To the design office,

We buy equipment for the national coastguard. Under our next framework tender we want 120 hexacopter surveillance drones a year, for patrols of harbours and coast. Bids are compared on price and upkeep. We aim at no more than 15,000 euros each, without camera. Stations must be able to exchange a damaged rotor unit from stock.

The drone is of the 1600 mm class, measured between opposite rotor axes. It carries 7 kg, and flies for 75 minutes without payload. Ready to fly without a camera it may weigh 20 kg, so that two people can lift it. Our cameras weigh 2 to 7 kg, hang under the body, and are up to 200 mm across and 250 mm tall. They need 10 W at 12 V and an Ethernet line, and should feel less than half of the rotors' shake in hover. We can make adapters to your bolt pattern.

It works outdoors in rain and salt spray, from -20 to 50 °C, and lands with full payload on a level deck at up to 1 m/s.

It travels in a patrol van, in a box of 750 x 750 x 550 mm inside, with a rack for loose pieces up to 1,000 mm long. The crew makes it ready and changes batteries without tools, often in the dark. They must not be able to put it together so that a rotor turns the wrong way for its place, and the pilot must see which way it points.

We understand that you have your own machining, sheet-metal, tube, welding and printing shops. Your suppliers do moulding, casting, forging, extrusion, thermoforming, rubber, springs, coatings and electronics. You have no laminating shop, though finished carbon parts can be bought.

Regards,
Procurement, Coastguard Technical Service

## Design

**1. What 1600 mm and 75 minutes ask of the rotors**

Six rotors at 800 mm from the centre stand 800 mm apart. I take 29 in propellers, 737 mm across, which leave 63 mm between discs. 32 in ones, at 813 mm, would collide.

My mass budget is 17 kg. With a metal frame I estimate 18.3 kg, so I size for that, and for 25.3 kg with payload. Six discs cover 2.56 m². Hovering at 18.3 kg takes about 960 W of ideal power; at 60% overall efficiency that is 1.6 kW, or 2.0 kWh in 75 minutes.

Each motor gives 80 N at full thrust, so 6 x 80 / (25.3 x 9.81) = 1.9 times the loaded weight. Loaded hover needs 41 N and about 1.5 N m a rotor, against 1.8 N m rated. Full thrust needs about 2.9 N m, against a 3 N m peak; so thin a margin on an estimate must be proved on a test stand. The flat outrunner drives the propeller directly: a reducer would add wear and noise for torque that the motor already has.

**2. Batteries decide the body**

Four packs of 22.2 V and 25 Ah, two in series and two in parallel, hold 44.4 x 50 = 2.2 kWh and weigh 8.8 kg. Slung under the belly, they would take the camera's place. So they stand side by side inside, each 200 x 50 x 95 mm. The corners of the block lie 141 mm from the centre, and the hatch has a radius of 146 mm.

**3. A closed metal shell that carries the arms**

Two plates with a loose cover would be simple, but would need a seal round every arm. I choose a closed body, 358 mm across, with six stubs. A carbon shell would be lighter by my estimate, but each would have to be bought in as a special, against the price aim. Two drawn halves of 1.2 mm 5052, welded at the arm plane, carry the load and keep out water. A plastic shell would let the arms flap.

At full thrust an arm brings 80 N x 478 mm = 38 N m to its joint. A flat bulkhead ring above the arm plane and another below it take this moment out of the thin skin. I estimate 60 MPa in the body, to be confirmed by a load test.

**4. Arms that come off, and only go back where they belong**

Folding arms would leave no loose pieces, but they miss the box. A pod reaches about 528 mm from the joint: folded down it strikes the floor, 393 mm below, and folded sideways the drone is still some 940 mm across. So each arm pulls out complete with motor, controller and propeller, which also makes it the spare unit.

- A pilot 38 mm long slides into a socket, and a captive M45 x 1.5 collar closes in four turns by hand. Only an O-ring's drag keeps it from shaking loose: a vibration test must show that this is enough, or it needs a catch.
- The pilot bears on two short lands about 29 mm apart, so 38 N m gives 1.3 kN on each. The neck between them and the tapered nose keep a tilted arm from wedging.
- One pin is the key. A second stands at 200° for anticlockwise arms and at 245° for clockwise ones, so the wrong hand won't enter. With these two places alone a red arm could still go to the tail, so red arms have their own, at 135° and 165°.
- The pins meet their keyways 24 mm from home, and the electrical contacts only in the last 8.5 mm.

The tube is 6061, 36 x 0.8 mm. Its root sees 80 x 473 / 762 mm³ = 50 MPa. Stiffness sets its size: a 30 mm tube of that wall has 57% of it. The arm sweeps up by 22°, which lifts its outer end by 75 mm, further from the deck. Two neighbouring red arms mark the nose. Paint doesn't show in the dark, so a light is glued under each pod, red on red arms and white on the others.

**5. Landing on a deck with a camera underneath**

Straight sloping legs would cut through the camera's room. The legs run out level, then bow down to skids 644 mm apart. They are 7075 tube, 16 x 2.5 mm, and I estimate 24 N/mm each. At 1 m/s with 25.3 kg and the rotors stopped they give 19 mm, with 450 N a foot. At the clamp that is 450 x 276 / 312 mm³ = 400 MPa, against a yield of about 500.

Two milled bridges clamp the legs. Four M4 bolts join bridges, belly, floor frame and battery tray, and the frame's beams carry the load out to the belly's curve.

**6. A steady picture**

The payload plate stands on four gel mounts of 7 N/mm. With 7 kg it sinks 69 / 28 = 2.5 mm and bounces at 10 Hz; with 2 kg it bounces at about 18 Hz. The rotors turn at 36 to 40 Hz with these loads, so without damping about a third of the shake passes at 2 kg. Mounts half as stiff again would pass about 60% and fail the light camera. Two bump stops catch the plate after 6 mm. Four M4 posts, on 40 x 108 mm, end 303 mm above the floor and below all the brackets.

**7. A lid for cold hands**

The lid hinges at the tail and lies back on two collars. Four magnets of 7.5 N hold it on a sponge gasket; from their levers, the tab at the nose should lift at under 20 N. The gasket pushes back with about 20 of their 30 N, so whether the lid stays shut in fast flight must be worked out; if not, a latch is due. ASA and PA12 let the satellite receiver see the sky.

**8. Power and signals**

Full thrust draws about 160 A, or 80 A a string, so each string has a 90 A fuse. If all six motors ever drew their full 32 A at once, that would be 96 A a string, which fuse and plug must bear for some seconds; this is to be tested. Each arm has a 40 A fuse for its 32 A motor. The board also makes two 5 V supplies for the flight controller and 12 V, 1 A for the camera. Leads run in clips round the packs, through the couplings and up inside the arms. A plug under each controller lets the drive lift out. It also feeds the pod's light, 1 W through a 0.5 A fuse. Motors, controllers, propellers, packs, radios, lights and connectors are bought.

**9. How the pieces are made**

- Shells: drawn. The split through the stubs' axes leaves no undercut.
- Hatch ring, bulkheads, motor, clamp and payload plates: laser-cut flat; tray: laser-cut and folded.
- Sockets, spigots, collars, ferrules: turned 6061. Sockets and spigots are hard anodised against galling.
- Pods: 720 a year justify a mould. PA6-GF30, with 1.8 mm of wall at the rim and 0.75° draft, is moulded round the ferrule; one tool serves both colours.
- Arm tubes and legs: one bend each.
- Lid: vacuum formed over a one-sided tool, which suits 120 a year.
- Clips, hinge leaves, cradle: printed PA12.
- Floor frame, bridges, tees: milled.

**10. Order of assembly and service**

1. Weld ring and bulkheads into the halves, then the halves together; drill, paint, and bond in the sockets.
2. Fit floor frame, belly fittings and clips.
3. Join payload plate, mounts and bridges; lower in the tray and bolt through.
4. Clamp in the legs with their skids; screw down the board.
5. Build the arms aside and plug them in.
6. Strap in the packs, fit the lid, test the motors' directions, then fit the propellers.

In service, packs need only straps and plugs, and arms only collars. A drive comes out after four screws and its feed plug.

**11. Check against the brief**

- 120 a year: processes chosen for it; capacity to be tested.
- 1600 mm: met, 2 x 800 mm.
- 20 kg without camera: not shown yet. My estimate of 18.3 kg is only 1.7 kg under the limit, and over my own 17 kg budget; to be summed piece by piece, and weighed.
- 75 minutes: to be tested. It uses 90% of the charge, and cold packs will give less, so a bought 12 V box that heats and cools goes on the van's rack with each drone, and keeps its spare packs at 20 °C. The box isn't in the model yet, and the buyer must be asked whether the rack has room and power for it. With 7 kg I expect about 45 minutes.
- 7 kg: met on thrust, 1.9 times the weight. How far a tall camera sways on its soft mounts is to be tested.
- Camera room: met, sway aside. Of 303 mm in height the camera takes 250, and on landing the legs give 19 and the mounts 6, which leaves 28 mm. It is about 120 mm from its centre to either antenna, against the camera's 100.
- Less than half of the shake: to be tested; 2 kg is the worst case.
- 10 W at 12 V and Ethernet: met, 12 W and a video socket.
- Van: met. The body with skids is 650 x 662 x 494 mm, in a box of 750 x 750 x 550; an arm with its propeller turned lengthwise is 895 mm, on a rack for 1,000.
- No tools, and no wrong rotor direction: met by collars, straps and coding pins. Doing it by feel in the dark is to be tried with a crew. Red arms have codes of their own and fit only at the nose, which makes four kinds of socket and spigot instead of two.
- Pointing: red arms and skid sleeves by day, red lights at the nose and white ones behind by night; visibility to be tested.
- Spare rotor units: met, in two hands and two colours.
- 1 m/s landing: to be drop-tested; the leg has a margin of 1.25 if all four feet share the load.
- Rain and salt: to be tested.
- -20 to 50 °C: missed at the hot end, the rest to be tested. The closed hull has no cooling air, and I estimate 12 to 16 K of warming in a loaded flight, so near 50 °C packs must go in cool. Started at 50 °C they could reach 66 °C, over the usual limit of 60 °C, so the packs' own thermistors must be wired to the distribution board, as all twelve ports of the flight controller are taken. The board must send it their readings along with current and voltage, so that it bars take-off with hot packs. Still to be worked out are a pack plug that carries the thermistor's pair beside its 90 A poles, the pair's way to the board, and the temperature at which take-off is barred.
- 15,000 euros: not costed, and nor is upkeep; both must be worked out before the bid. Drawn shells, common arm parts and bought drives serve it.

One more weak spot: I estimate that the arms ring at 15 to 26 Hz, below hover speed, so the rotors pass through that on starting. The shake must be measured during run-up before release; if it is too strong, the controllers must cross that band faster, or the propellers be balanced more finely. Stiffer tubes would only bring the ringing nearer to hover speed.

Next, as the model that follows doesn't have this wiring yet: wire up the packs' thermistors, and get the packs' limit from their maker. Release waits for both.

design.py (build123d, millimetres) builds the pieces and their assembly, and ends with product, the parts list, where each made piece names the folder of its shop programs. Its other words: bodies: what moves as one, the first standing still; joins: how the copies of a body hold; joints: a tree, each at 0 in the pose drawn; after: joints that move first; holds_by: the pair that keeps a setting, or hand, or load; stops: copies that meet at the end of a range; cables: drawn only; order: each copy with the way it comes from, and how far; show: about six seconds of the product at work; comes_out: pulls right out; in_place: wound, tied or threaded where it sits; carries: the load of its use; yearly: how many are made in a year; spec: the ratings, loads, sizes and flows of such a product; drives: what moves each axis; tools: tool points with their payload; balances: it walks, flies, swims or balances; tolerances: datums, sizes and fits that matter, by piece. Part 1 of 3:

FILE: design.py
import functools
import math

from build123d import *


# ---------------------------------------------------------------- layout; the nose points to -x
ROTOR_R = 800
ARM_Z = 393  # axes of the stubs and widest line of the body, above the floor
BEARINGS = [150, 90, 30, 330, 270, 210]  # rotors 1 to 6; odd ones turn anticlockwise, even ones clockwise
RED_ARMS, WHITE_ARMS = [0, 5], [1, 2, 3, 4]
ARM_CODES = [2, 1, 0, 1, 0, 3]  # each arm's place in CODE_ANGLES
BLADE_ANGLES = [51, 9, 118, 56, 3, 123]
M3_CLEAR, M4_CLEAR, LEAD_IN, BOND = 3.4, 4.5, 0.5, 0.18

# ---------------------------------------------------------------- body and lid, from the arm plane
BODY_R, DOME_H = 179, 101
BELLY_H, BELLY_FLAT_R = 53, 95
SHELL, ROOT_GAP = 1.2, 0.15
BULKHEAD_Z, BULKHEAD_T, BULKHEAD_REACH = 28, 1.2, 205  # a flat ring in each half takes the arms' moments out of the skin
LEDGE_Z, LEDGE_EDGE_R, HATCH_R, RING_T = 48, 4, 146, 3  # a ring under the ledge keeps the hatch round
STUB_END, STUB_D, STUB_LAND, STUB_BLEND = 309, 46, 22, 9
STUB_WAIST, STUB_ROOT = (240, 55), (140, 70)  # distance from the centre, diameter
STUB_SCREW_R = 297
LID_R, LID_Z, LID_WALL = 154.6, 50, 2.3
CROWN_R = 4
GASKET_BORE_R, GASKET_R, GASKET_T = 151.5, 155.5, 3
HINGE_X, HINGE_Z, HINGE_W, HINGE_PIN, KNUCKLE_R, KNUCKLE_W, HINGE_PLAY = 159.5, 52.5, 45, 3, 4, 21, 0.4
LID_OPEN, HINGE_SLOPE, WEB_REACH = 194, 45, 11  # the open lid lies back on the two tail collars
RIVET_Y, RIVET_HOLE, BODY_GRIP, LID_GRIP = 15, 3.1, 3.2, 7
BODY_RIVET_Z, LID_RIVET_Z, BODY_LEAF_Z, LID_LEAF_R = 37.5, 59.5, 32, 138.5
BACKING, BACKING_T, EYE_AT, EYE_BORE, EYE_W = (80, 135), 2, (113, 0, 66), 3.4, 6  # inside the lid, behind its leaf
GRIP_D, GRIP_R, GRIP_H, GRIP_W = 63, 146, 5, 50  # the slot in the lid's nose, and the backing behind it
TAB_REACH, TAB_W, TAB_Z, TAB_T, TAB_RAMP, TAB_BEAD = 175, 36, 56, 3, (156, 162), 1.5  # a lift tab stands out of the slot, with room for a fingertip under it
MAGNET_D, MAGNET_T, MAGNET_R, MAGNET_BEARINGS, MAGNET_PROUD = 8, 3, 136.5, (75, 146, 214, 285), 0.5
HOLDER_D, STRIKER_W, STRIKER_T = 11, 12, 1.5
CLIP_R, CLIP_Z, CLIP_BEARINGS, CLIP_BORE, CLIP_WALL, CLIP_W, CLIP_MOUTH = 158, 17.5, (62, 102), 13, 1.6, 10, 2.4  # on both sides
CRADLE_R, CRADLE_BORE_R, CRADLE_Z, CRADLE_SCREW_R = 40, 31, 79, 35.5
GNSS_D, GNSS_H, GNSS_FLANGE, TAPPING_PILOT = 60, 15, 2, 2.3
PANEL_HOLE, AERIAL_HOLE, BARREL_L = 12.2, 6.5, 10  # M12 barrels and SMA bulkheads, each with a sealing ring under its flange
M8_HOLE, M8_THREAD, M8_TAIL, M8_CUP, M8_FACE, M8_FLANGE = 10.2, 10, 12, 3, 3, 13  # M8 A-coded panel sockets
M8_MATE, M8_CORE, M8_DEEP, M8_PIN, M8_NUT, M8_NUT_T, M8_PANEL = 8, 5.4, 7, 1, 12, 2.5, 2
M8_CONTACTS = {3: (1.7, 3, 30), 4: (1.75, 4, 45)}  # by poles: radius, count, first angle
VENT_AT, SWITCH_AT, PAYLOAD_SOCKETS_AT = (0, 80), (-125, 0), [(20, -123), (-20, -123)]  # the sockets for power and for video; all that has a lead lies outside the tray
VENT_PORTS, VENT_PORT_D, VENT_PORT_Z = 4, 2.5, -2.5  # open behind gauze, so that the barometer in the hull follows the air outside
AERIALS_AT = [(0, 125), (125, 0)]  # command and video, well apart and outside the payload's room

# ---------------------------------------------------------------- arm coupling, along the arm from its seating face
SEAT_R = 322
COLLAR_THREAD, COLLAR_PITCH, COLLAR_TURNS = 45, 1.5, 4  # M45 x 1.5
THREAD_ALLOWANCE = 0.15  # the socket's thread is cut under size, to 6e, and is 6g once hard anodised
COLLAR_D, COLLAR_SKIRT, COLLAR_LIP, COLLAR_EDGE = 51, 12, 4, 2
FLUTES, FLUTE_D, FLUTE_DEPTH, FLUTE_L = 18, 8, 0.8, 12  # the collar's grip, from its lip
COLLAR_RELIEF_D, COLLAR_BORE = 45.6, 36.6
SOCKET_L, SOCKET_D, SOCKET_BORE, SOCKET_DEPTH, SOCKET_GAP = 49.5, 43.25, 33, 41.5, 0.2
SOCKET_THREAD_L, SOCKET_WAIST_D, SOCKET_WAIST = 7.6, 36, 35  # the waist lies behind the bond face
PILOT_D, PILOT_L = 32.91, 38  # js7 in 33 H8; hard anodising takes up 0.05 of the play
PILOT_NECK_D, PILOT_TAPER, PILOT_LANDS = 31.6, 3, (3, 9)  # a tapered nose and a neck between two short lands, so that a tilted arm doesn't wedge
FLANGE_D, FLANGE_T = 42.6, 5
TAIL_D, TAIL_L, SPIGOT_BORE = 34.2, 27, 27
SEAL_Z, SEAL_ROOT_D, SEAL_W = -6, 30.6, 2.1  # groove for an O-ring 30 x 1.5
DRAG_Z, DRAG_ROOT_D = -10, 43.2  # groove for an O-ring 43 x 1.5 under the collar's skirt, whose drag locks the collar
KEY_D, KEY_HOLE, KEY_L, KEY_TIP_R, KEY_Z = 4, 3.98, 6, 14.7, -16  # pins stand into the socket's bore; they meet the pilot 24 from home, the contacts only 8.5
KEY_ANGLE, CODE_ANGLES = 90, (200, 245, 135, 165)  # the key, and the coding pin of a white anticlockwise, white clockwise, red anticlockwise and red clockwise arm; none fits another's stub
KEY_SLOT, CODE_SLOT, KEY_FLOOR, KEY_END, KEY_MOUTH, KEY_FLARE = 4.1, 4.6, 14.5, -13, 9, 4.5  # keyways in the pilot, with flared mouths
CLOCK_Z, CLOCK_TIP_R, LUG_L, LUG_NOTCH_L = -45.5, 12, 2, 5  # in line with the key, a pin clocks the socket's insert and a notch the plug's
INSERT_D, INSERT_L, INSERT_RIM, INSERT_RIM_D, CUP_L = 26.9, 14, 1.5, 28.8, 4  # the cups are potted round their leads
INSERT_SCREW_Z, BREATHER_AT, BREATHER_D = -28, (8, 0), 2  # a bore through both inserts vents coupling and arm into the body
CONTACT_L, CONTACT_FLOAT, CONTACT_FUNNEL = 9, 0.2, 0.5  # the sprung female contacts float so far in their holes, behind funnels
CONTACTS = [(0, 6, 4), (0, -6, 4), (-8, 1.5, 1.5), (-8, -1.5, 1.5)]  # x, y, pin: plus, minus, signal, return
ARM_LEADS = [(3.5, CONTACTS[0][1], 0), (3.5, CONTACTS[1][1], 0), (2.5, 0, -CONTACTS[2][0])]  # diameter, across, up: plus, minus, signal pair
ARM_SCREW_Z, ARM_SCREW_HOLE = 21, 4.1  # flush, so that the collar slides back over them

# ---------------------------------------------------------------- arm and pod
ARM_D, ARM_WALL = 36, 0.8
ARM_ROOT_L, ARM_BEND_R, ARM_RISE, ARM_TIP_L = 70, 760, 22, 52
POD_RIM_Z, POD_H, POD_D, POD_RIM_D, POD_FLOOR_D, POD_WAIST = 114, 63, 101, 99, 62, 29
POD_WALL, POD_FLOOR, POD_COVE, POD_BLEND, DRAFT = 1.8, 2.2, 14, 6, 0.75
FERRULE_TAIL, FERRULE_NOSE, FERRULE_NOSE_D, FERRULE_STEP, FERRULE_BORE, NOTCH_D = 24, 36, 32.4, 1.5, 30, 4
TIP_RIVET_Z, TIP_RIVET_ANGLES = -12, (-30, 30)  # two rivets under the tube back up the ferrule's bond
BUNG_D, BUNG_T, BUNG_Z = 29.8, 3, 15  # keeps the pod's rain out of the arm
POST_R, POST_D, POST_GRIP, POST_WELL, WEB_T, POST_ROOT, WEB_ROOT = 38, 10, 4, 7.4, 1, 0.6, 0.5
LIMITER_D, LIMITER_SEAT, LIMITER_FLANGE, LIMITER_FLANGE_T = 4.6, 4.55, 7, 0.8  # flanged sleeves take the screws' clamp off the nylon
AIR_SLOTS, AIR_SLOT, AIR_SLOT_R = 8, (14, 4), 19  # they also drain the pod
LIGHT_D, LIGHT_H, LIGHT_LEAD_D = 18, 6, 1.5  # the light covers one of the slots, through which its lead comes
PLATE_Z, PLATE_T = -25, 4  # motor plate's underside, from the rim
PLATE_HUB_D, PLATE_BORE, PLATE_ARM_W, PLATE_TIP_R = 48, 20, 11, 43.5

# ---------------------------------------------------------------- motor, from its mounting face
MOTOR_D, MOTOR_H = 87, 28
MOTOR_PCD, PROP_PCD, PROP_BORE = 36, 23, 10  # four M4 below, four M3 above
STATOR_D, STATOR_BORE, STACK_Z, STACK_H, SLOTS, MAGNETS, AIR_GAP = 80, 52, 8, 12, 36, 42, 0.3
TOOTH_W, TOOTH_ROOT_R, COIL_W, COIL_END = 2.4, 29, 4.6, 2.5
MOTOR_BEARING, MOTOR_BEARING_Z = (15, 24, 5), (2, 15.5)  # 6802
BELL_HUB_Z, BELL_CAP_Z, BELL_CAP_T, YOKE_BORE = 21.5, 23.5, 2.5, 84
YOKE_Z, BELL_LIP, BELL_LIP_T = 7, 3, 1  # a steel ring behind the magnets closes their flux; it sits on a lip of the bell
FEED_PLUG, FEED_AT, PHASE_PLUG, PHASE_AT = (18, 7), (22, 0), (16, 6), (-5, 18)  # under the controller; the feed is long enough to lift the drive out
POD_SOCKET_H, POD_PLUG_H, POD_PLUG_NOSE, POD_PLUG_GRIP, PHASE_PITCH = 5, 7, 4, 0.04, 5
ESC_D, ESC_SCREW_R, ESC_FOOT, ESC_SINK_T, ESC_BOARD_T = 62, 27, 4.6, 2, 1.6

# ---------------------------------------------------------------- propeller, 29 x 9.5 in
PROP_D, HUB_D, HUB_T, PROP_HOLE = 737, 38, 12, 3.2
CLAMP_D, CLAMP_T = 32, 3
BLADE = [  # radius, leading edge, trailing edge, pitch angle, thickness, camber
    (10, 14, -14, 0, 10, 0), (28, 14, -14, 4, 10, 0), (50, 18, -17, 13, 9, 0.5), (76, 24, -28, 19, 8, 1.5),
    (106, 28, -39, 19, 7, 2.5), (150, 29, -37, 15, 6, 2.5), (210, 26, -30, 11, 5, 2), (275, 21, -23, 8.5, 3.5, 1.5),
    (330, 16, -16, 7, 2.5, 1), (357, 12, -13, 6.5, 2, 0.7), (PROP_D / 2, 4, -11, 6.5, 1.2, 0.4)]

# ---------------------------------------------------------------- landing gear
LEG_D, LEG_WALL = 16, 2.5
LEG_TOP_X, LEG_TOP_Z, LEG_FOOT_X = 54, 323, 84
LEG_START, LEG_TOP_L, LEG_BEND_R, LEG_BEND = 6, 54, 238, 77
SKID_D, SKID_WALL, SKID_L = 10, 1.5, 650
SLEEVE_D, SLEEVE_BORE, SLEEVE_L, SLEEVE_START = 18, 9.5, 198, 100
TEE_W, TEE_L, TEE_H, TEE_EDGE, TEE_CROTCH, TEE_BORE = 17, 28, 24, 8, 3.5, 10.1
TEE_PLUG_D, TEE_PLUG_L, TEE_CORE_D, TEE_CORE_L = 10.8, 18, 7, 30
BRIDGE_L, BRIDGE_HALF_W, BRIDGE_PAD_W, BRIDGE_SHOULDER = 92, 11, 12, 10.5
BRIDGE_BORE, BRIDGE_SLIT, BRIDGE_SLIT_END = 16.1, 1.5, -5
EAR_OUT, EAR_LOW, PINCH_OUT, PINCH_AT = 19, 6, 14.6, (-38, -16, 16, 38)
SILL_IN, SILL_T = 31, 4  # the bridge's ledge for the dampers
BOLT_Y, BEAM_L, BEAM_W, BEAM_H, CROSS_W, FRAME_COVE, BEAM_SCREW_Y = 35, 200, 12, 12, 4, 5.5, 93  # the beams carry the load out to the belly's curve
DAMPER_X, DAMPER_Y, DAMPER_D, DAMPER_H = 31, 36, 18, 17  # gel, 7 N/mm each: 7 kg press them 2.5 and bounce at 10 Hz, 2 kg at 18 Hz
DAMPER_PLATE, DAMPER_STUD, DAMPER_NUT, BUMP_D, BUMP_H = 1, 8, 5, 12, 11  # two bump stops catch the plate after 6
PAYLOAD_PLATE, PAYLOAD_T, PAYLOAD_HOLES, PAYLOAD_WINDOW = (78, 124), 4, (40, 108), (42, 84)
PAYLOAD_POST_D, PAYLOAD_POST_L, SUNK_D = 8, 30, 9  # the payload bolts to four M4 posts, whose ends lie below all else

PACK, PACK_EDGE, PACK_BAND, PACK_BAND_W = (200, 50, 95), 6, 1, 24  # the bands under the straps keep 2 between the packs, for air and swelling
OUTLET, OUTLET_X, PACK_LEAD_D = (20, 16, 8.5), 35, 6.2  # the leads leave on top, and lie loose for 120 to their plug
STRAP_X, STRAP_W, STRAP_T = 78, 20, 1
TRAY_T, TRAY_BEND_R, TRAY_H, TRAY_CORNER = 1.5, 1.5, 18, 96
TRAY_WALL_X, TRAY_WALL_Y, TRAY_SIDE_H = 102.7, 104.3, 14  # the straps run round the bends of the side walls
SHELF = [(106, TRAY_CORNER), (107, 75), (122, 75), (138, 40)]  # corners of half a shelf
TRAY_WINDOWS, TRAY_WINDOW_R = [(0, y, 76, h) for y, h in ((-69, 44), (0, 46), (69, 44))], 8
PAD, PAD_X, PAD_T, PAD_HOLE = (40, 200), 64, 4, 10  # solid rubber keeps the packs off the bolts' heads
END_PAD, END_PAD_Z, FOAM_T = (188, 10), 10, 3
STANDOFF_D, STANDOFF_L = 6, 8  # screwed from both ends
BOARD_T, BOARD_SCREWS = 2, [(112, -67), (126, -47), (112, 0), (126, 47), (112, 67)]
BOARD_OUTLINE = [(106, -88), (148, -88), (168, -40), (168, 40), (148, 88), (106, 88)]
PACK_SOCKETS = [(119, y) for y in (-36, -12, 12, 36)]  # all plugs stand in the hatch, with room for fingers on both flanks
ARM_SOCKETS = [(115, 77), (115, 57), (139, 24), (139, -24), (115, -57), (115, -77)]  # rotors 1 to 6
XT90 = dict(length=21, width=10.4, height=14, pitch=10.9, pin=4.6, hole=5, plug=18)
XT60 = dict(length=15.8, width=8.2, height=12, pitch=7.2, pin=3.4, hole=3.8, plug=11)
HEADERS = {"Controller header": (138, 36, 4), "Backup header": (138, -33, 2), "Payload header": (135, -46, 5)}  # x, y, poles: no plug fits another header
HEADER_PITCH, HEADER_H, HEADER_HOLE = 2.5, 9.8, 1  # JST XA, latching
AUTOPILOT, AUTOPILOT_AT, AUTOPILOT_PORTS, PORT_PITCH = (32, 62, 17), (-122, 0), 12, 4.6
RADIO, RADIO_AT, RECEIVER, RECEIVER_AT = (22, 32, 14), (-118, -48), (22, 28, 10), (-118, 46)

BELLY_Z = ARM_Z - BELLY_H
SOCKET_NOSE = SEAT_R - STUB_END - SOCKET_GAP
FLUTE_R = (COLLAR_D + FLUTE_D) / 2 - FLUTE_DEPTH
ARM_START = SEAT_R + FLANGE_T
ESC_Z = -ESC_FOOT - ESC_SINK_T - ESC_BOARD_T
POD_ROOM_R = POD_RIM_D / 2 - POD_WALL
SKID_Z = SLEEVE_D / 2
TRAY_Z = BELLY_Z + SHELL + BEAM_H
SHELF_Z = TRAY_Z + TRAY_H
PACK_Z = TRAY_Z + TRAY_T + PAD_T
BOARD_Z = SHELF_Z + STANDOFF_L
PACK_PITCH = PACK[1] + 2 * PACK_BAND
PACKS_Y = [(k - 1.5) * PACK_PITCH for k in range(4)]
BRIDGE_TOP = BELLY_Z - LEG_TOP_Z
SILL_Z = LEG_TOP_Z - BRIDGE_HALF_W + SILL_T
RING_Z = LEDGE_Z - SHELL - RING_T
PAYLOAD_Z = SILL_Z + DAMPER_H
BOLTS = [(x, y) for x in (-LEG_TOP_X, LEG_TOP_X) for y in (-BOLT_Y, BOLT_Y)]
DAMPERS = [(x, y) for x in (-DAMPER_X, DAMPER_X) for y in (-DAMPER_Y, DAMPER_Y)]
BUMPS = [(x, 0) for x in (-DAMPER_X, DAMPER_X)]
PAYLOAD_POSTS = [(x * PAYLOAD_HOLES[0] / 2, y * PAYLOAD_HOLES[1] / 2) for x in (-1, 1) for y in (-1, 1)]
BOTTOM, TOP = (Align.CENTER, Align.CENTER, Align.MIN), (Align.CENTER, Align.CENTER, Align.MAX)


def sin(degrees):
    return math.sin(math.radians(degrees))


def cos(degrees):
    return math.cos(math.radians(degrees))


def ring(radius, count, start=0):
    return [(radius * cos(start + 360 * k / count), radius * sin(start + 360 * k / count)) for k in range(count)]


def dome_z(r, inset=0):
    """Height of the upper skin at radius r."""
    return (DOME_H - inset) * math.sqrt(1 - (r / (BODY_R - inset)) ** 2)


def on_dome(y, z):
    """The plane that touches the upper skin at the tail, at y and z."""
    x = math.sqrt(BODY_R ** 2 * (1 - (z / DOME_H) ** 2) - y ** 2)
    return Plane((x, y, z), z_dir=(x / BODY_R ** 2, y / BODY_R ** 2, z / DOME_H ** 2))


def on_belly(x, y):
    """The plane that touches the curve of the belly under x and y."""
    r, reach = math.hypot(x, y), BODY_R - BELLY_FLAT_R
    z = -BELLY_H * math.sqrt(1 - ((r - BELLY_FLAT_R) / reach) ** 2)
    return Plane((x, y, z), x_dir=(-y, x, 0), z_dir=Vector(x, y) * (r - BELLY_FLAT_R) / r / reach ** 2 + Vector(0, 0, z / BELLY_H ** 2))


def radial(angle, radius, z):
    """A place on a coupling, with its z pointing outward."""
    return Rot(0, 0, angle) * Pos(radius, 0, z) * Rot(0, 90, 0)


ARM_END = (ARM_START + ARM_ROOT_L + ARM_BEND_R * sin(ARM_RISE) + ARM_TIP_L * cos(ARM_RISE),
           ARM_BEND_R * (1 - cos(ARM_RISE)) + ARM_TIP_L * sin(ARM_RISE))
NECK = Plane((ARM_END[0] - ROTOR_R, 0, ARM_END[1] - POD_RIM_Z), x_dir=(0, 1, 0), z_dir=(cos(ARM_RISE), 0, sin(ARM_RISE)))  # the tube's end, from the pod
NOTCH_AT = NECK.location * Pos(0, -ARM_D / 2, 0) * Rot(90, 0, 0)  # under the tube's end; it clocks the pod
TIP_RIVETS = [radial(a - 90, ARM_D / 2, TIP_RIVET_Z) for a in TIP_RIVET_ANGLES]  # from the tube's end
LEG_LEAN = math.degrees(math.atan2(LEG_FOOT_X - LEG_TOP_X, LEG_TOP_Z - SKID_Z))
LEG_DROP = math.hypot(LEG_FOOT_X - LEG_TOP_X, LEG_TOP_Z - SKID_Z)
LEG_REACH = (LEG_DROP - LEG_BEND_R * (1 - cos(LEG_BEND))) / sin(LEG_BEND)  # from the bend to the skid's axis
SKID_Y = LEG_START + LEG_TOP_L + LEG_BEND_R * sin(LEG_BEND) + LEG_REACH * cos(LEG_BEND)
TEE_SKEW = math.degrees(math.asin(sin(LEG_LEAN) * sin(LEG_BEND)))
STUB_SCREWS = [Rot(0, 0, b) * Rot(a, 0, 0) * Pos(STUB_SCREW_R, 0, STUB_D / 2) for b in BEARINGS for a in (0, 90, 180, 270)]
BODY_RIVETS, LID_RIVETS = [[on_dome(y, z) for y in (-RIVET_Y, RIVET_Y)] for z in (BODY_RIVET_Z, LID_RIVET_Z)]
BEAM_SCREWS = [on_belly(x, y) for x in (-LEG_TOP_X, LEG_TOP_X) for y in (-BEAM_SCREW_Y, BEAM_SCREW_Y)]
BELLY_HOLES = [*[(Plane((*at, -BELLY_H), z_dir=(0, 0, -1)), d) for places, d in ((BOLTS, M4_CLEAR), ([VENT_AT], PANEL_HOLE)) for at in places],
               *[(on_belly(*at), d) for places, d in (([SWITCH_AT], PANEL_HOLE), (PAYLOAD_SOCKETS_AT, M8_HOLE), (AERIALS_AT, AERIAL_HOLE)) for at in places],
               *[(at, M4_CLEAR) for at in BEAM_SCREWS]]
GRIP_AT = (-GRIP_R - GRIP_D / 2, 0)


def turned(*outline):
    """A solid of revolution about z, from points (r, z)."""
    with BuildPart() as solid:
        with BuildSketch(Plane.XZ):
            Polygon(*outline, align=None)
        revolve()
    return solid.part


# ================================================================ body and lid
@functools.cache
def body_skin(inset=0, past=0):
    """The closed monocoque, inset from its outer face; the stubs run past their ends."""
    ledge, land, end, neck = LEDGE_Z - inset, STUB_END - STUB_LAND, STUB_END + past, inset - STUB_D / 2
    with BuildPart() as stub:
        with BuildSketch(Plane.XZ):
            with BuildLine():
                root, waist = [(r, inset - d / 2) for r, d in (STUB_ROOT, STUB_WAIST)]
                Spline(root, waist, (land, neck), tangents=[(1, 0.05), (1, 0)])
                Polyline((land, neck), (end, neck), (end, 0), (root[0], 0), root)
            make_face()
        revolve(axis=Axis.X)
    with BuildPart() as skin:
        with BuildSketch(Plane.XZ) as section:
            with BuildLine():
                belly = EllipticalCenterArc((BELLY_FLAT_R, 0), BODY_R - BELLY_FLAT_R - inset, BELLY_H - inset, start_angle=-90, arc_size=90)
                shoulder = EllipticalCenterArc((0, 0), BODY_R - inset, DOME_H - inset, start_angle=0, arc_size=math.degrees(math.asin(ledge / (DOME_H - inset))))
                Polyline(shoulder @ 1, (0, ledge), (0, inset - BELLY_H), belly @ 0)
            make_face()
            fillet(section.vertices().group_by(Axis.Y)[-1].sort_by(Axis.X)[-1], LEDGE_EDGE_R - inset)
        revolve()
        with PolarLocations(0, 6, BEARINGS[0]):
            add(stub.part)
        fillet(skin.edges(Select.NEW).filter_by(GeomType.BSPLINE), STUB_BLEND + inset)
    return skin.part


def half_shell(side):
    outside, inside = body_skin(), body_skin(SHELL, 1)
    with BuildPart() as half:
        add(outside)
        add(inside, mode=Mode.SUBTRACT)
        with Locations(*STUB_SCREWS):
            Cylinder(M3_CLEAR / 2, 4 * SHELL, mode=Mode.SUBTRACT)
        with Locations((0, 0, side * (DOME_H + ROOT_GAP) / 2)):
            Box(3 * STUB_END, 3 * STUB_END, DOME_H, mode=Mode.INTERSECT)
    return half.part


def make_upper_shell():
    half = half_shell(1)
    with BuildPart() as shell:
        add(half)
        with Locations((0, 0, LEDGE_Z)):
            Cylinder(HATCH_R, 4 * SHELL, mode=Mode.SUBTRACT)
        with Locations(*BODY_RIVETS):
            Cylinder(RIVET_HOLE / 2, 4 * SHELL, mode=Mode.SUBTRACT)
    return shell.part


def make_lower_shell():
    half = half_shell(-1)
    with BuildPart() as shell:
        add(half)
        for at, d in BELLY_HOLES:
            with Locations(at):
                Cylinder(d / 2, 4 * SHELL, mode=Mode.SUBTRACT)
    return shell.part


def make_hatch_ring():
    with BuildPart() as hoop:
        with BuildSketch():
            Circle(GASKET_R)
            Circle(HATCH_R, mode=Mode.SUBTRACT)
        extrude(amount=RING_T)
    return hoop.part


def bulkhead(side):
    """A flat ring cut to the inside of the upper (1) or the lower (-1) half, with a tongue in each stub."""
    room = Pos(0, 0, -side * BULKHEAD_Z) * body_skin(SHELL, 1)
    plan = section(room, Plane.XY)
    with BuildPart() as plate:
        with BuildSketch():
            add(plan)
            Circle(BULKHEAD_REACH, mode=Mode.INTERSECT)
            Circle(HATCH_R, mode=Mode.SUBTRACT)
        extrude(amount=BULKHEAD_T, dir=(0, 0, 1))
    return plate.part


def make_upper_bulkhead():
    return bulkhead(1)


def make_lower_bulkhead():
    return bulkhead(-1)


def frame_plan():
    """Two beams across the belly, and two cross bars between them."""
    with BuildSketch() as plan:
        with GridLocations(2 * LEG_TOP_X, 0, 2, 1):
            Rectangle(BEAM_W, BEAM_L)
        with GridLocations(0, 2 * BOLT_Y, 1, 2):
            Rectangle(2 * LEG_TOP_X, CROSS_W)
        fillet(plan.vertices().filter_by(lambda v: abs(v.Y) < BEAM_L / 4), FRAME_COVE)
    return plan.sketch


def make_floor_frame():
    plan, inside = frame_plan(), body_skin(SHELL, 1)
    with BuildPart() as frame:
        extrude(Pos(0, 0, SHELL - BELLY_H) * plan, BEAM_H)
        add(inside, mode=Mode.INTERSECT)
        with Locations(*BOLTS):
            Cylinder(M4_CLEAR / 2, 3 * BELLY_H, mode=Mode.SUBTRACT)
        with Locations(*BEAM_SCREWS):
            Cylinder(4 / 2, 3 * BEAM_H, mode=Mode.SUBTRACT)
    return frame.part


def dome(inset=0, low=0):
    """The solid under the upper skin, from height low."""
    start, end = math.degrees(math.asin(low / (DOME_H - inset))), math.degrees(math.acos(CROWN_R / (BODY_R - inset)))
    with BuildPart() as solid:
        with BuildSketch(Plane.XZ):
            with BuildLine():
                arc = EllipticalCenterArc((0, 0), BODY_R - inset, DOME_H - inset, start_angle=start, arc_size=end - start)
                Polyline(arc @ 1, (0, (arc @ 1).Y), (0, low), arc @ 0)
            make_face()
        revolve()
    return solid.part


def make_lid():
    with BuildPart() as lid:
        add(dome(0, LID_Z))
        add(dome(LID_WALL), mode=Mode.SUBTRACT)
        Cylinder(LID_R, 2 * DOME_H, mode=Mode.INTERSECT)
        with Locations(*LID_RIVETS):
            Cylinder(RIVET_HOLE / 2, 4 * LID_WALL, mode=Mode.SUBTRACT)
        with Locations((*GRIP_AT, LID_Z)):
            Cylinder(GRIP_D / 2, 2 * GRIP_H, mode=Mode.SUBTRACT)
    return lid.part


def make_grip_backing():
    """Lines the lid's nose and fills its slot, where it carries on the sealing edge; outside it rises into the lift tab."""
    root, roof, tip, (low, high) = GRIP_R - 3, LID_Z + GRIP_H - BOND, TAB_REACH, TAB_RAMP
    with BuildPart() as tab:
        with BuildSketch(Plane.XZ) as profile:
            corners = [(root, LID_Z), (low, LID_Z), (high, TAB_Z), (tip - 2 * TAB_BEAD, TAB_Z), (tip - TAB_BEAD, TAB_Z - TAB_BEAD), (tip, TAB_Z - TAB_BEAD), (tip, TAB_Z + TAB_T),
                       (high - TAB_T, TAB_Z + TAB_T), (low - TAB_T, roof), (root, roof)]
            Polygon(*[(-r, z) for r, z in corners[::-1]], align=None)
            fillet(profile.vertices().filter_by(lambda v: -v.X > low), 0.6)
        extrude(amount=TAB_W / 2, both=True)
        with BuildSketch(Plane.XY.offset(LID_Z)):
            with Locations((-tip, 0)):
                RectangleRounded(2 * (tip - root), TAB_W, 8, align=(Align.MIN, Align.CENTER))
            with Locations(GRIP_AT):
                Circle(GRIP_D / 2 - BOND, mode=Mode.INTERSECT)
        extrude(amount=3 * GRIP_H, mode=Mode.INTERSECT)
    with BuildPart() as backing:
        with BuildSketch(Plane.XY.offset(LID_Z)):
            with Locations((-GRIP_R, 0)):
                RectangleRounded(TAB_W, GRIP_W, 8)
        extrude(amount=DOME_H - LID_Z)
        add(dome(LID_WALL), mode=Mode.INTERSECT)
        add(dome(LID_WALL + GRIP_H), mode=Mode.SUBTRACT)
        add(tab.part)
    return backing.part


def make_lid_gasket():
    with BuildPart() as gasket:
        with BuildSketch():
            Circle(GASKET_R)
            Circle(GASKET_BORE_R, mode=Mode.SUBTRACT)
        extrude(amount=GASKET_T)
    return gasket.part


def from_hinge(radius, angle):
    return HINGE_X + radius * cos(angle), HINGE_Z + radius * sin(angle)


def leaf_plate(wall, grip, at):
    """The strip of a hinge leaf that lies on a skin of that wall; the rivets' grip sets its thickness."""
    with BuildPart() as plate:
        add(dome(wall - grip - 0.15))
        with Locations(at):
            Box(60, HINGE_W, 60, align=(Align.MIN, Align.CENTER, Align.MIN), mode=Mode.INTERSECT)
    return plate.part


def knuckle(side):
    """An eye round the pin, with a web down the skin (-1) or up it (1), low enough for the leaves to fold back to back."""
    with BuildSketch(Plane.XZ) as section:
        with Locations((HINGE_X, HINGE_Z)):
            Circle(KNUCKLE_R)
        corners = [from_hinge(radius, HINGE_SLOPE + side * angle) for radius, angle in ((0, 0), (KNUCKLE_R, 75), (WEB_REACH, 106), (WEB_REACH, 120), (KNUCKLE_R, 165))]
        Polygon(*corners[::side], align=None)
    return section.sketch


PIN_AT = Location((HINGE_X, 0, HINGE_Z), (90, 0, 0))


def make_body_leaf():
    plate, eye = leaf_plate(SHELL, BODY_GRIP, (HINGE_X, 0, BODY_LEAF_Z)), knuckle(-1)
    with BuildPart() as leaf:
        add(plate)
        with Locations(PIN_AT):  # room for the lid's knuckle
            Cylinder(KNUCKLE_R + HINGE_PLAY, KNUCKLE_W + 2 * HINGE_PLAY, mode=Mode.SUBTRACT)
        for y in (-HINGE_W / 2, KNUCKLE_W / 2 + HINGE_PLAY):
            extrude(Pos(0, y, 0) * eye, (HINGE_W - KNUCKLE_W) / 2 - HINGE_PLAY, dir=(0, 1, 0))
        add(dome(), mode=Mode.SUBTRACT)
        with Locations(PIN_AT):
            Cylinder((HINGE_PIN + 0.1) / 2, HINGE_W, mode=Mode.SUBTRACT)
        with Locations(*BODY_RIVETS):
            Cylinder(RIVET_HOLE / 2, 2 * LID_GRIP, mode=Mode.SUBTRACT)
    return leaf.part


def make_lid_leaf():
    plate, eye = leaf_plate(LID_WALL + BACKING_T, LID_GRIP, (LID_LEAF_R, 0, LID_Z + 1)), knuckle(1)
    with BuildPart() as leaf:
        add(plate)
        with Locations(PIN_AT):  # room for the body's knuckles
            Cylinder(KNUCKLE_R + 1.5, 2 * HINGE_W, mode=Mode.SUBTRACT)
        extrude(eye, KNUCKLE_W / 2, both=True)
        add(dome(-BOND), mode=Mode.SUBTRACT)
        with Locations(PIN_AT):
            Cylinder((HINGE_PIN + 0.3) / 2, HINGE_W, mode=Mode.SUBTRACT)
        with Locations(*LID_RIVETS):
            Cylinder(RIVET_HOLE / 2, 2 * LID_GRIP, mode=Mode.SUBTRACT)
    return leaf.part


def make_hinge_backing():
    """Spreads the hinge's pull in the lid, takes the rivets' tails, and holds the receiver's lead in an open eye."""
    with BuildPart() as backing:
        with BuildSketch(Plane.XY.offset(LID_Z + 1.5)):
            with Locations((HINGE_X, 0)):
                Ellipse(*BACKING)
        extrude(amount=DOME_H)
        add(dome(LID_WALL + BACKING_T), mode=Mode.SUBTRACT)
        with BuildSketch(Plane(EYE_AT, x_dir=(0, 1, 0), z_dir=(1, 0, 0))):
            Circle(EYE_BORE / 2 + CLIP_WALL)
            Rectangle(EYE_BORE, 4 * EYE_W, align=(Align.CENTER, Align.MIN))
            Circle(EYE_BORE / 2, mode=Mode.SUBTRACT)
            Rectangle(EYE_BORE, CLIP_MOUTH, align=(Align.MIN, Align.CENTER), mode=Mode.SUBTRACT)
        extrude(amount=EYE_W / 2, both=True)
        add(dome(LID_WALL), mode=Mode.INTERSECT)
        with Locations(*LID_RIVETS):
            Cylinder(RIVET_HOLE / 2, 2 * LID_GRIP, mode=Mode.SUBTRACT)
    return backing.part


def make_magnet_holder():
    """A post under the lid. Its magnet is set in slow glue, which cures with the magnet on its striker and shims in the lid's gap."""
    with BuildPart() as holder:
        with Locations((MAGNET_R, 0, RING_Z + MAGNET_PROUD)):
            Cylinder(HOLDER_D / 2, DOME_H - RING_Z, align=BOTTOM)
            Cylinder(MAGNET_D / 2 + BOND, MAGNET_T + MAGNET_PROUD, align=BOTTOM, mode=Mode.SUBTRACT)
        add(dome(LID_WALL), mode=Mode.INTERSECT)
    return holder.part


def make_striker():
    with BuildPart() as striker:
        with BuildSketch():
            Circle(STRIKER_W / 2)
            Rectangle(GASKET_R - MAGNET_R - 0.5, STRIKER_W, align=(Align.MIN, Align.CENTER))
        extrude(amount=STRIKER_T)
    return striker.part


def make_harness_clip():
    """An open eye under the upper bulkhead, with z along the cables; they are pushed through its mouth one by one."""
    outer, top = CLIP_BORE / 2 + CLIP_WALL, BULKHEAD_Z - BULKHEAD_T - CLIP_Z
    with BuildPart() as clip:
        with BuildSketch():
            Circle(outer)
            Polygon((-outer, top), (-outer, 0), (outer, 0), (outer, top), align=None)
            Circle(CLIP_BORE / 2, mode=Mode.SUBTRACT)
            with PolarLocations(outer, 1, 215):
                Rectangle(outer, CLIP_MOUTH, mode=Mode.SUBTRACT)
        extrude(amount=CLIP_W / 2, both=True)
    return clip.part


def make_receiver_cradle():
    with BuildPart() as cradle:
        with BuildSketch(Plane.XY.offset(CRADLE_Z)):
            Circle(CRADLE_BORE_R + 1.5)
            with Locations(*ring(CRADLE_SCREW_R, 3, 60)):
                Circle(CRADLE_R - CRADLE_SCREW_R)
        extrude(amount=DOME_H - CRADLE_Z)
        with Locations((0, 0, dome_z(CRADLE_R, LID_WALL) - 1.5)):  # bond flange
            Cylinder(CRADLE_R + 1, 6, align=BOTTOM)
        Cylinder(CRADLE_BORE_R, 3 * DOME_H, mode=Mode.SUBTRACT)
        add(dome(LID_WALL), mode=Mode.INTERSECT)
        with Locations(*[(x, y, CRADLE_Z) for x, y in ring(CRADLE_SCREW_R, 3, 60)]):
            Cylinder(TAPPING_PILOT / 2, 9, align=BOTTOM, mode=Mode.SUBTRACT)
    return cradle.part


# ================================================================ arm coupling; the piece's -x is up
def socket_outline():
    bore, thread, bond, waist, seat = SOCKET_BORE / 2, COLLAR_THREAD / 2, SOCKET_D / 2, SOCKET_WAIST_D / 2, SPIGOT_BORE / 2
    root, front, back = DRAG_ROOT_D / 2, DRAG_Z + SEAL_W / 2, DRAG_Z - SEAL_W / 2
    outside = [(thread - 1, 0), (thread, -1), (thread, front), (root, front), (root, back), (thread, back), (thread, -SOCKET_NOSE), (bond, -SOCKET_NOSE), (bond, -SOCKET_WAIST),
               (waist, -SOCKET_WAIST - (bond - waist)), (waist, LEAD_IN - SOCKET_L), (waist - LEAD_IN, -SOCKET_L)]
    inside = [(seat, -SOCKET_L), (seat, -SOCKET_DEPTH), (bore, -SOCKET_DEPTH), (bore, -1), (bore + 0.4, 0)]
    return outside + inside


def socket_pins(code):
    """The inner ends of key, coding pin and the pin that clocks the insert."""
    return [radial(KEY_ANGLE, KEY_TIP_R, KEY_Z), radial(CODE_ANGLES[code], KEY_TIP_R, KEY_Z), radial(KEY_ANGLE, CLOCK_TIP_R, CLOCK_Z)]


def coded_socket(code):
    with BuildPart() as socket:
        add(turned(*socket_outline()))
        with Locations(*socket_pins(code)):
            Cylinder(KEY_HOLE / 2, 2 * KEY_L, align=BOTTOM, mode=Mode.SUBTRACT)
        with Locations((0, 0, STUB_SCREW_R - SEAT_R)):
            for turn in ((90, 0, 0), (0, 90, 0)):
                Cylinder(3 / 2, COLLAR_D, rotation=turn, mode=Mode.SUBTRACT)
    return socket.part


def make_socket():
    return coded_socket(0)


def make_clockwise_socket():
    return coded_socket(1)


def make_red_socket():
    return coded_socket(2)


def make_red_clockwise_socket():
    return coded_socket(3)


def pilot_outline():
    """From the nose to the seating face: taper, front land, neck, rear land."""
    pilot, neck, front, rear = PILOT_D / 2, PILOT_NECK_D / 2, PILOT_TAPER + PILOT_LANDS[0] - PILOT_L, -PILOT_LANDS[1]
    return [(neck, -PILOT_L), (pilot, PILOT_TAPER - PILOT_L), (pilot, front), (neck, front + PILOT_TAPER - 1), (neck, rear - PILOT_TAPER), (pilot, rear), (pilot, 0)]


def tail_outline():
    """From the seating face over the flange and the tail, into the bore."""
    flange, tail, bore, end = FLANGE_D / 2, TAIL_D / 2, SPIGOT_BORE / 2, FLANGE_T + TAIL_L
    return [(flange, 0), (flange, FLANGE_T), (tail, FLANGE_T), (tail, end - LEAD_IN), (tail - LEAD_IN, end), (bore + LEAD_IN, end), (bore, end - LEAD_IN)]


def keyway_plan(width, end, mouth=0):
    """A round-ended slot from the pilot's nose; x runs along the pilot."""
    start = -PILOT_L - 2 * KEY_FLARE
    with BuildSketch() as plan:
        with Locations(((start + end) / 2, 0)):
            SlotOverall(end - start, width)
        if mouth:
            Polygon((start, mouth / 2), (start, -mouth / 2), (-PILOT_L, -mouth / 2), (KEY_FLARE - PILOT_L, -width / 2), (KEY_FLARE - PILOT_L, width / 2), (-PILOT_L, mouth / 2), align=None)
    return plan.sketch


def keyway_plane(angle, radius):
    return Plane((radius * cos(angle), radius * sin(angle), 0), x_dir=(0, 0, 1), z_dir=(cos(angle), sin(angle), 0))


def coded_spigot(code):
    groove = turned((SEAL_ROOT_D / 2, SEAL_Z - SEAL_W / 2), (FLANGE_D / 2, SEAL_Z - SEAL_W / 2), (FLANGE_D / 2, SEAL_Z + SEAL_W / 2), (SEAL_ROOT_D / 2, SEAL_Z + SEAL_W / 2))
    slots = [keyway_plane(KEY_ANGLE, KEY_FLOOR) * keyway_plan(KEY_SLOT, KEY_END, KEY_MOUTH), keyway_plane(CODE_ANGLES[code], KEY_FLOOR) * keyway_plan(CODE_SLOT, KEY_END, KEY_MOUTH),
             keyway_plane(KEY_ANGLE, SPIGOT_BORE / 2 - 1) * keyway_plan(KEY_SLOT, LUG_NOTCH_L - PILOT_L)]
    with BuildPart() as spigot:
        add(turned(*pilot_outline(), *tail_outline(), (SPIGOT_BORE / 2, -PILOT_L)))
        add(groove, mode=Mode.SUBTRACT)
        for slot in slots:
            extrude(slot, KEY_L, mode=Mode.SUBTRACT)
        with Locations((0, 0, ARM_SCREW_Z)):
            Cylinder(4 / 2, COLLAR_D, rotation=(90, 0, 0), mode=Mode.SUBTRACT)
        with Locations(radial(0, 0, INSERT_SCREW_Z)):
            Cylinder(3 / 2, COLLAR_D, align=BOTTOM, mode=Mode.SUBTRACT)
    return spigot.part


def make_spigot():
    return coded_spigot(0)


def make_clockwise_spigot():
    return coded_spigot(1)


def make_red_spigot():
    return coded_spigot(2)


def make_red_clockwise_spigot():
    return coded_spigot(3)


def make_collar():
    bore, thread, relief, top = COLLAR_BORE / 2, COLLAR_THREAD / 2, COLLAR_RELIEF_D / 2, FLANGE_T + COLLAR_LIP
    mouth = -COLLAR_TURNS * COLLAR_PITCH
    with BuildPart() as flute:
        with BuildSketch(Plane.XZ):
            SlotCenterPoint((0, FLUTE_L), (0, 0), FLUTE_D)
            split(bisect_by=Plane.YZ)
        revolve()
    with BuildPart() as collar:
        with BuildSketch(Plane.XZ) as section:
            Polygon((relief, LEAD_IN - COLLAR_SKIRT), (relief + 0.2, -COLLAR_SKIRT), (COLLAR_D / 2, -COLLAR_SKIRT), (COLLAR_D / 2, top), (bore, top), (bore, FLANGE_T), (relief, FLANGE_T),
                    (relief, 0), (thread, 0), (thread, mouth), (relief, mouth), align=None)
            fillet(section.vertices().group_by(Axis.X)[-1], COLLAR_EDGE)
        revolve()
        with Locations((0, 0, top - FLUTE_L)), PolarLocations(FLUTE_R, FLUTES):
            add(flute.part, mode=Mode.SUBTRACT)
    return collar.part


def make_socket_insert():
    back = INSERT_RIM - INSERT_L
    with BuildPart() as insert:
        Cylinder(INSERT_RIM_D / 2, INSERT_RIM, align=BOTTOM)
        Cylinder(INSERT_D / 2, -back, align=TOP)
        with Locations(radial(KEY_ANGLE, CLOCK_TIP_R - 0.2, CLOCK_Z + SOCKET_DEPTH + KEY_D / 2 + 0.5)):  # groove for the pin
            Box(INSERT_L, KEY_D + 0.05, KEY_L / 2, align=(Align.MIN, Align.CENTER, Align.MIN), mode=Mode.SUBTRACT)
        for x, y, pin in CONTACTS:
            with Locations((x, y, back)):
                Cylinder(pin / 2 + 0.3, CUP_L, align=TOP)
            with Locations((x, y, INSERT_RIM)):
                CounterSinkHole(pin / 2 + CONTACT_FLOAT, pin / 2 + CONTACT_FLOAT + CONTACT_FUNNEL, CONTACT_L + 0.5, 60)
        with Locations(BREATHER_AT):
            Hole(BREATHER_D / 2)
    return insert.part


def make_plug_insert():
    with BuildPart() as insert:
        Cylinder(INSERT_RIM_D / 2, INSERT_RIM, align=TOP)
        Cylinder(INSERT_D / 2, INSERT_L - INSERT_RIM, align=BOTTOM)
        with Locations(radial(KEY_ANGLE, KEY_FLOOR - 0.3, 0)):  # lug for the notch
            Box(LUG_L, KEY_SLOT - 0.08, LUG_L, align=(Align.MAX, Align.CENTER, Align.MAX))
        for x, y, pin in CONTACTS:
            with Locations((x, y, -INSERT_RIM)):
                Cylinder(pin / 2, CONTACT_L, align=TOP)
                Cylinder(pin / 2 + 0.3, INSERT_L + CUP_L, align=BOTTOM)
        chamfer(insert.edges().group_by(Axis.Z)[0], CONTACT_FUNNEL)
        with Locations(radial(0, PILOT_NECK_D / 2 - 4.3, INSERT_SCREW_Z + PILOT_L)):  # takes the tip of the set screw
            Cylinder(3.05 / 2, 4, align=BOTTOM, mode=Mode.SUBTRACT)
        with Locations(BREATHER_AT):
            Hole(BREATHER_D / 2)
    return insert.part


# ================================================================ arm and pod
def bent_tube(d, wall, first, radius, angle, last):
    """A tube from the origin along x: straight, one bend in the XZ plane, straight."""
    with BuildPart() as tube:
        with BuildLine(Plane.XZ):
            root = Line((0, 0), (first, 0))
            bend = JernArc(root @ 1, (1, 0), radius, angle)
            PolarLine(bend @ 1, last, direction=bend % 1)
        with BuildSketch(Plane.YZ):
            Circle(d / 2)
            Circle(d / 2 - wall, mode=Mode.SUBTRACT)
        sweep()
    return tube.part


TUBE_NOTCH_AT = Pos(ROTOR_R - ARM_START, 0, POD_RIM_Z) * NOTCH_AT
TUBE_RIVETS = [Pos(ROTOR_R - ARM_START, 0, POD_RIM_Z) * NECK.location * at for at in TIP_RIVETS]


def make_arm_tube():
    with BuildPart() as tube:
        add(bent_tube(ARM_D, ARM_WALL, ARM_ROOT_L, ARM_BEND_R, ARM_RISE, ARM_TIP_L))
        with Locations((ARM_SCREW_Z - FLANGE_T, 0, 0)):
            Cylinder(ARM_SCREW_HOLE / 2, 2 * ARM_D, rotation=(90, 0, 0), mode=Mode.SUBTRACT)
        with Locations(TUBE_NOTCH_AT):
            Cylinder(NOTCH_D / 2, 4 * ARM_WALL, mode=Mode.SUBTRACT)
        with Locations(*TUBE_RIVETS):
            Cylinder(RIVET_HOLE / 2, 4 * ARM_WALL, mode=Mode.SUBTRACT)
    return tube.part


def tapered(d, length, angle):
    """A pin that hangs from z = 0, and widens downward by this angle a side."""
    return turned((0, 0), (d / 2, 0), (d / 2 + length * sin(angle) / cos(angle), -length), (0, -length))


def pod_room():
    """The hollow of the pod, round its four posts; the rim is at z = 0."""
    rim, floor = POD_ROOM_R, POD_FLOOR - POD_H
    post = tapered(POST_D, POD_H, DRAFT)
    with BuildPart() as web:
        with BuildSketch(Plane.XY.offset(PLATE_Z - 1)):
            with Locations((POST_R + POST_D, 0)):
                Rectangle(1.5 * POST_D, WEB_T)
        extrude(amount=-POD_H, taper=-0.5)
    with BuildPart() as room:
        with BuildSketch(Plane.XZ.rotated((0, 0, 45))) as section:
            Polygon((0, floor), (rim + floor * sin(DRAFT), floor), (rim, 0), (0, 0), align=None)
            fillet(section.vertices().group_by(Axis.Y)[0].sort_by(Axis.X)[-1], POD_COVE)
        revolve()
        with Locations(*[(x, y, PLATE_Z) for x, y in ring(POST_R, 4, 45)]):
            add(post, mode=Mode.SUBTRACT)
        fillet(room.edges(Select.NEW), POST_ROOT)
        with PolarLocations(0, 4, 45):
            add(web.part, mode=Mode.SUBTRACT)
        fillet(room.edges(Select.NEW).filter_by(lambda e: e.length > 3), WEB_ROOT)
    return room.part


def ferrule_outline(bore=FERRULE_BORE):
    tail, nose = TAIL_D / 2, FERRULE_NOSE_D / 2
    return [(bore / 2, -FERRULE_TAIL), (tail - LEAD_IN, -FERRULE_TAIL), (tail, LEAD_IN - FERRULE_TAIL), (tail, FERRULE_STEP), (nose, FERRULE_STEP + 1.5), (nose, FERRULE_NOSE), (bore / 2, FERRULE_NOSE)]


def make_ferrule():
    """The pod is moulded round its knurled nose, whose saddle shuts on the core; its tail is bonded and riveted into the arm."""
    room = NECK.location.inverse() * turned((0, 0), (POD_ROOM_R, 0), (POD_ROOM_R - POD_H * sin(DRAFT), -POD_H), (0, -POD_H))
    with BuildPart() as ferrule:
        add(turned(*ferrule_outline()))
        add(room, mode=Mode.SUBTRACT)
        with Locations(*TIP_RIVETS):
            Cylinder(RIVET_HOLE / 2, 3 * BODY_GRIP, mode=Mode.SUBTRACT)
    return ferrule.part


def make_cable_bung():
    with BuildPart() as bung:
        with BuildSketch():
            Circle(BUNG_D / 2)
            for d, x, y in ARM_LEADS:
                with Locations((x, y)):
                    Circle(d / 2, mode=Mode.SUBTRACT)
        extrude(amount=BUNG_T)
    return bung.part

def make_pod():
    room, seat, well = pod_room(), NECK.location * turned(*ferrule_outline(0)), tapered(POST_WELL, POD_H, DRAFT)
    neck = NECK.location * turned((0, -0.1), (TAIL_D / 2 - 0.2, -0.1), (ARM_D / 2, 0.6), (ARM_D / 2, POD_D / 2), (0, POD_D / 2))
    with BuildPart() as pod:
        with BuildSketch(Plane.XZ):
            with BuildLine():
                floor, rim = (POD_FLOOR_D / 2, -POD_H), (POD_RIM_D / 2, 0)
                Bezier(floor, (POD_D / 2 - 2, -POD_H), (POD_D / 2, 3 - POD_H), (POD_D / 2 + 1.3, -POD_WAIST), rim)
                Polyline(rim, (0, 0), (0, -POD_H), floor)
            make_face()
        revolve()
        add(neck)
        fillet(pod.edges(Select.NEW), POD_BLEND)
        with Locations(NOTCH_AT * Pos(0, 0, -0.25)):
            Cylinder(NOTCH_D / 2 - 0.1, 2 * ARM_WALL, align=TOP)
        add([room, seat], mode=Mode.SUBTRACT)
        with Locations(*[(x, y, PLATE_Z - POST_GRIP) for x, y in ring(POST_R, 4, 45)]):
            add(well, mode=Mode.SUBTRACT)
            Cylinder(LIMITER_SEAT / 2, POST_GRIP, align=BOTTOM, mode=Mode.SUBTRACT)
        with BuildSketch(Plane.XY.offset(-POD_H)):
            with PolarLocations(AIR_SLOT_R, AIR_SLOTS):
                SlotOverall(*AIR_SLOT)
        extrude(amount=POD_FLOOR, mode=Mode.SUBTRACT)
    return pod.part


def make_limiter():
    bore, outer, flange = M3_CLEAR / 2, LIMITER_D / 2, LIMITER_FLANGE / 2
    return turned((bore, -LIMITER_FLANGE_T), (flange, -LIMITER_FLANGE_T), (flange, 0), (outer, 0), (outer, POST_GRIP - 0.3), (outer - 0.15, POST_GRIP), (bore, POST_GRIP))


def make_position_light():
    """A potted lamp that is glued under the pod; its top is at z = 0."""
    rim = LIGHT_D / 2
    return turned((0, -LIGHT_H), (rim - 3, -LIGHT_H), (rim, 3 - LIGHT_H), (rim, 0), (0, 0))


def make_motor_plate():
    with BuildPart() as plate:
        with BuildSketch():
            Circle(PLATE_HUB_D / 2)
            for angle in (45, 135):
                SlotOverall(2 * PLATE_TIP_R, PLATE_ARM_W, rotation=angle)
        extrude(amount=PLATE_T)
        fillet([e for e in plate.edges().filter_by(Axis.Z) if abs(math.hypot(e.center().X, e.center().Y) - PLATE_HUB_D / 2) < 0.1 and abs(e.center().Y) > 1], 3)
        Hole(PLATE_BORE / 2)
        with Locations(*ring(MOTOR_PCD / 2, 4, 45)):
            Hole(M4_CLEAR / 2)
        with Locations(*ring(ESC_SCREW_R, 4, 45), *ring(POST_R, 4, 45)):
            Hole(3 / 2)
    return plate.part


# ================================================================ motor, a flat outrunner bought as one unit
def make_motor_base():
    bore, outer, width = MOTOR_BEARING
    low, high = MOTOR_BEARING_Z
    with BuildPart() as base:
        add(turned((outer / 2, 0), (PLATE_HUB_D / 2, 0), (PLATE_HUB_D / 2, 2.5), (outer / 2 + 2.5, 2.5), (outer / 2 + 2.5, STACK_Z + 4), (STATOR_BORE / 2 - 1.5, STACK_Z + 4),
                   (STATOR_BORE / 2 - 1.5, STACK_Z), (STATOR_BORE / 2, STACK_Z), (STATOR_BORE / 2, STACK_Z + STACK_H), (STATOR_BORE / 2 - 1.5, STACK_Z + STACK_H),
                   (STATOR_BORE / 2 - 1.5, STACK_Z + 6.5), (outer / 2 + 2.5, STACK_Z + 6.5), (outer / 2 + 2.5, high + width), (outer / 2, high + width),
                   (outer / 2, high), (outer / 2 - 1, high), (outer / 2 - 1, low + width), (outer / 2, low + width)))
        with Locations(*ring(MOTOR_PCD / 2, 4, 45)):
            Cylinder(4, 8.5, align=BOTTOM)
            Cylinder(4 / 2, 7.5, align=BOTTOM, mode=Mode.SUBTRACT)
        with Locations(*[(x, y, STACK_Z + 5) for x, y in ring(19.5, 8)]):
            Cylinder(4, 6, mode=Mode.SUBTRACT)
    return base.part


def make_motor_core():
    with BuildPart() as core:
        with BuildSketch(Plane.XY.offset(STACK_Z)):
            Circle(TOOTH_ROOT_R)
            with PolarLocations((TOOTH_ROOT_R + STATOR_D / 2) / 2 - 1, SLOTS):
                Rectangle(STATOR_D / 2 - TOOTH_ROOT_R + 1, TOOTH_W)
            with PolarLocations(STATOR_D / 2 - 0.6, SLOTS):
                Rectangle(1, COIL_W + 0.6)
            Circle(STATOR_BORE / 2, mode=Mode.SUBTRACT)
        extrude(amount=STACK_H)
    return core.part


def make_motor_winding():
    inner, outer = TOOTH_ROOT_R + 0.3, STATOR_D / 2 - 1.3
    with BuildPart() as coil:
        with BuildSketch(Plane.YZ.offset(inner)):
            with Locations((0, STACK_Z + STACK_H / 2)):
                SlotOverall(STACK_H + 2 * COIL_END, COIL_W, rotation=90)
                Rectangle(TOOTH_W, STACK_H, mode=Mode.SUBTRACT)
        extrude(amount=outer - inner)
    with BuildPart() as winding:
        with PolarLocations(0, SLOTS):
            add(coil.part)
        add(turned((30, STACK_Z - COIL_END - 0.8), (33, STACK_Z - COIL_END - 0.8), (33, STACK_Z - 1.5), (30, STACK_Z - 1.5)))  # the links between the coils
    return winding.part


def make_motor_bell():
    rim, cap, seat, lip = MOTOR_D / 2, BELL_CAP_Z + BELL_CAP_T, YOKE_BORE / 2, BELL_CAP_Z - BELL_LIP
    with BuildPart() as bell:
        add(turned((3, BELL_HUB_Z), (16, BELL_HUB_Z), (18, BELL_CAP_Z), (seat - BELL_LIP_T, BELL_CAP_Z), (seat - BELL_LIP_T, lip), (seat, lip), (seat, BELL_CAP_Z), (rim, BELL_CAP_Z), (rim, cap - 1), (rim - 1, cap),
                   (19, cap), (17, MOTOR_H), (PROP_BORE / 2 - 0.05, MOTOR_H), (PROP_BORE / 2 - 0.05, MOTOR_H + 3.5), (PROP_BORE / 2 - 0.5, MOTOR_H + 4), (3, MOTOR_H + 4)))
        with BuildSketch(Plane.XY.offset(BELL_CAP_Z)) as windows:
            Circle(rim - 5)
            Circle(22, mode=Mode.SUBTRACT)
            with PolarLocations(rim / 2, 6):
                Rectangle(rim, 7, mode=Mode.SUBTRACT)
            fillet(windows.vertices().filter_by(lambda v: abs(v.Y) > 1), 2.5)
        extrude(amount=BELL_CAP_T, mode=Mode.SUBTRACT)
        with Locations(*[(x, y, MOTOR_H) for x, y in ring(PROP_PCD / 2, 4, 45)]):
            Cylinder(3 / 2, 6, align=TOP, mode=Mode.SUBTRACT)
    return bell.part


def make_motor_yoke():
    with BuildPart() as yoke:
        with BuildSketch(Plane.XY.offset(YOKE_Z)):
            Circle(MOTOR_D / 2)
            Circle(YOKE_BORE / 2, mode=Mode.SUBTRACT)
        extrude(amount=BELL_CAP_Z - YOKE_Z)
    return yoke.part


def make_motor_magnets():
    inner = STATOR_D / 2 + AIR_GAP
    with BuildPart() as magnets:
        with BuildSketch(Plane.XY.offset(STACK_Z)):
            Circle(YOKE_BORE / 2)
            Circle(inner, mode=Mode.SUBTRACT)
            with PolarLocations(inner, MAGNETS):
                Rectangle(2.6, 1.1, mode=Mode.SUBTRACT)
        extrude(amount=STACK_H)
    return magnets.part


def make_motor_shaft():
    bore, low = MOTOR_BEARING[0] / 2, MOTOR_BEARING_Z[0]
    top = MOTOR_BEARING_Z[1] + MOTOR_BEARING[2]
    return turned((3, low - 1.5), (bore + 1.3, low - 1.5), (bore + 1.3, low), (bore, low), (bore, top), (bore + 1.3, top), (bore + 1.3, BELL_HUB_Z), (5.5, BELL_HUB_Z), (5.5, low + 2), (3, low + 2))  # with its end screw


def make_inner_ring():
    bore, outer, width = MOTOR_BEARING
    return turned((bore / 2, 0), (bore / 2 + 1.45, 0), (bore / 2 + 1.45, width), (bore / 2, width))


def make_outer_ring():
    bore, outer, width = MOTOR_BEARING
    seal = bore / 2 + 1.48
    return turned((seal, 0.3), (outer / 2 - 1.4, 0.3), (outer / 2 - 1.4, 0), (outer / 2, 0), (outer / 2, width), (outer / 2 - 1.4, width), (outer / 2 - 1.4, width - 0.3), (seal, width - 0.3))


def make_esc_sink():
    with BuildPart() as sink:
        with Locations((0, 0, -ESC_FOOT)):
            Cylinder(ESC_D / 2, ESC_SINK_T, align=TOP)
            with GridLocations(0, 4, 1, 5):
                Box(42, 1.2, ESC_FOOT - 0.8, align=BOTTOM)
            with Locations((0, -20), (0, 20)), GridLocations(4, 0, 5, 1):
                Box(1.2, 18, ESC_FOOT - 0.8, align=BOTTOM)
        with Locations(*ring(ESC_SCREW_R, 4, 45)):
            Cylinder(3.5, ESC_FOOT, align=TOP)
            Hole(M3_CLEAR / 2)
    return sink.part


FEED_SEAT, PHASE_SEAT = Pos(*FEED_AT, -POD_SOCKET_H) * Rot(0, 0, 90), Pos(*PHASE_AT, -POD_SOCKET_H)  # the mouths of the controller's sockets
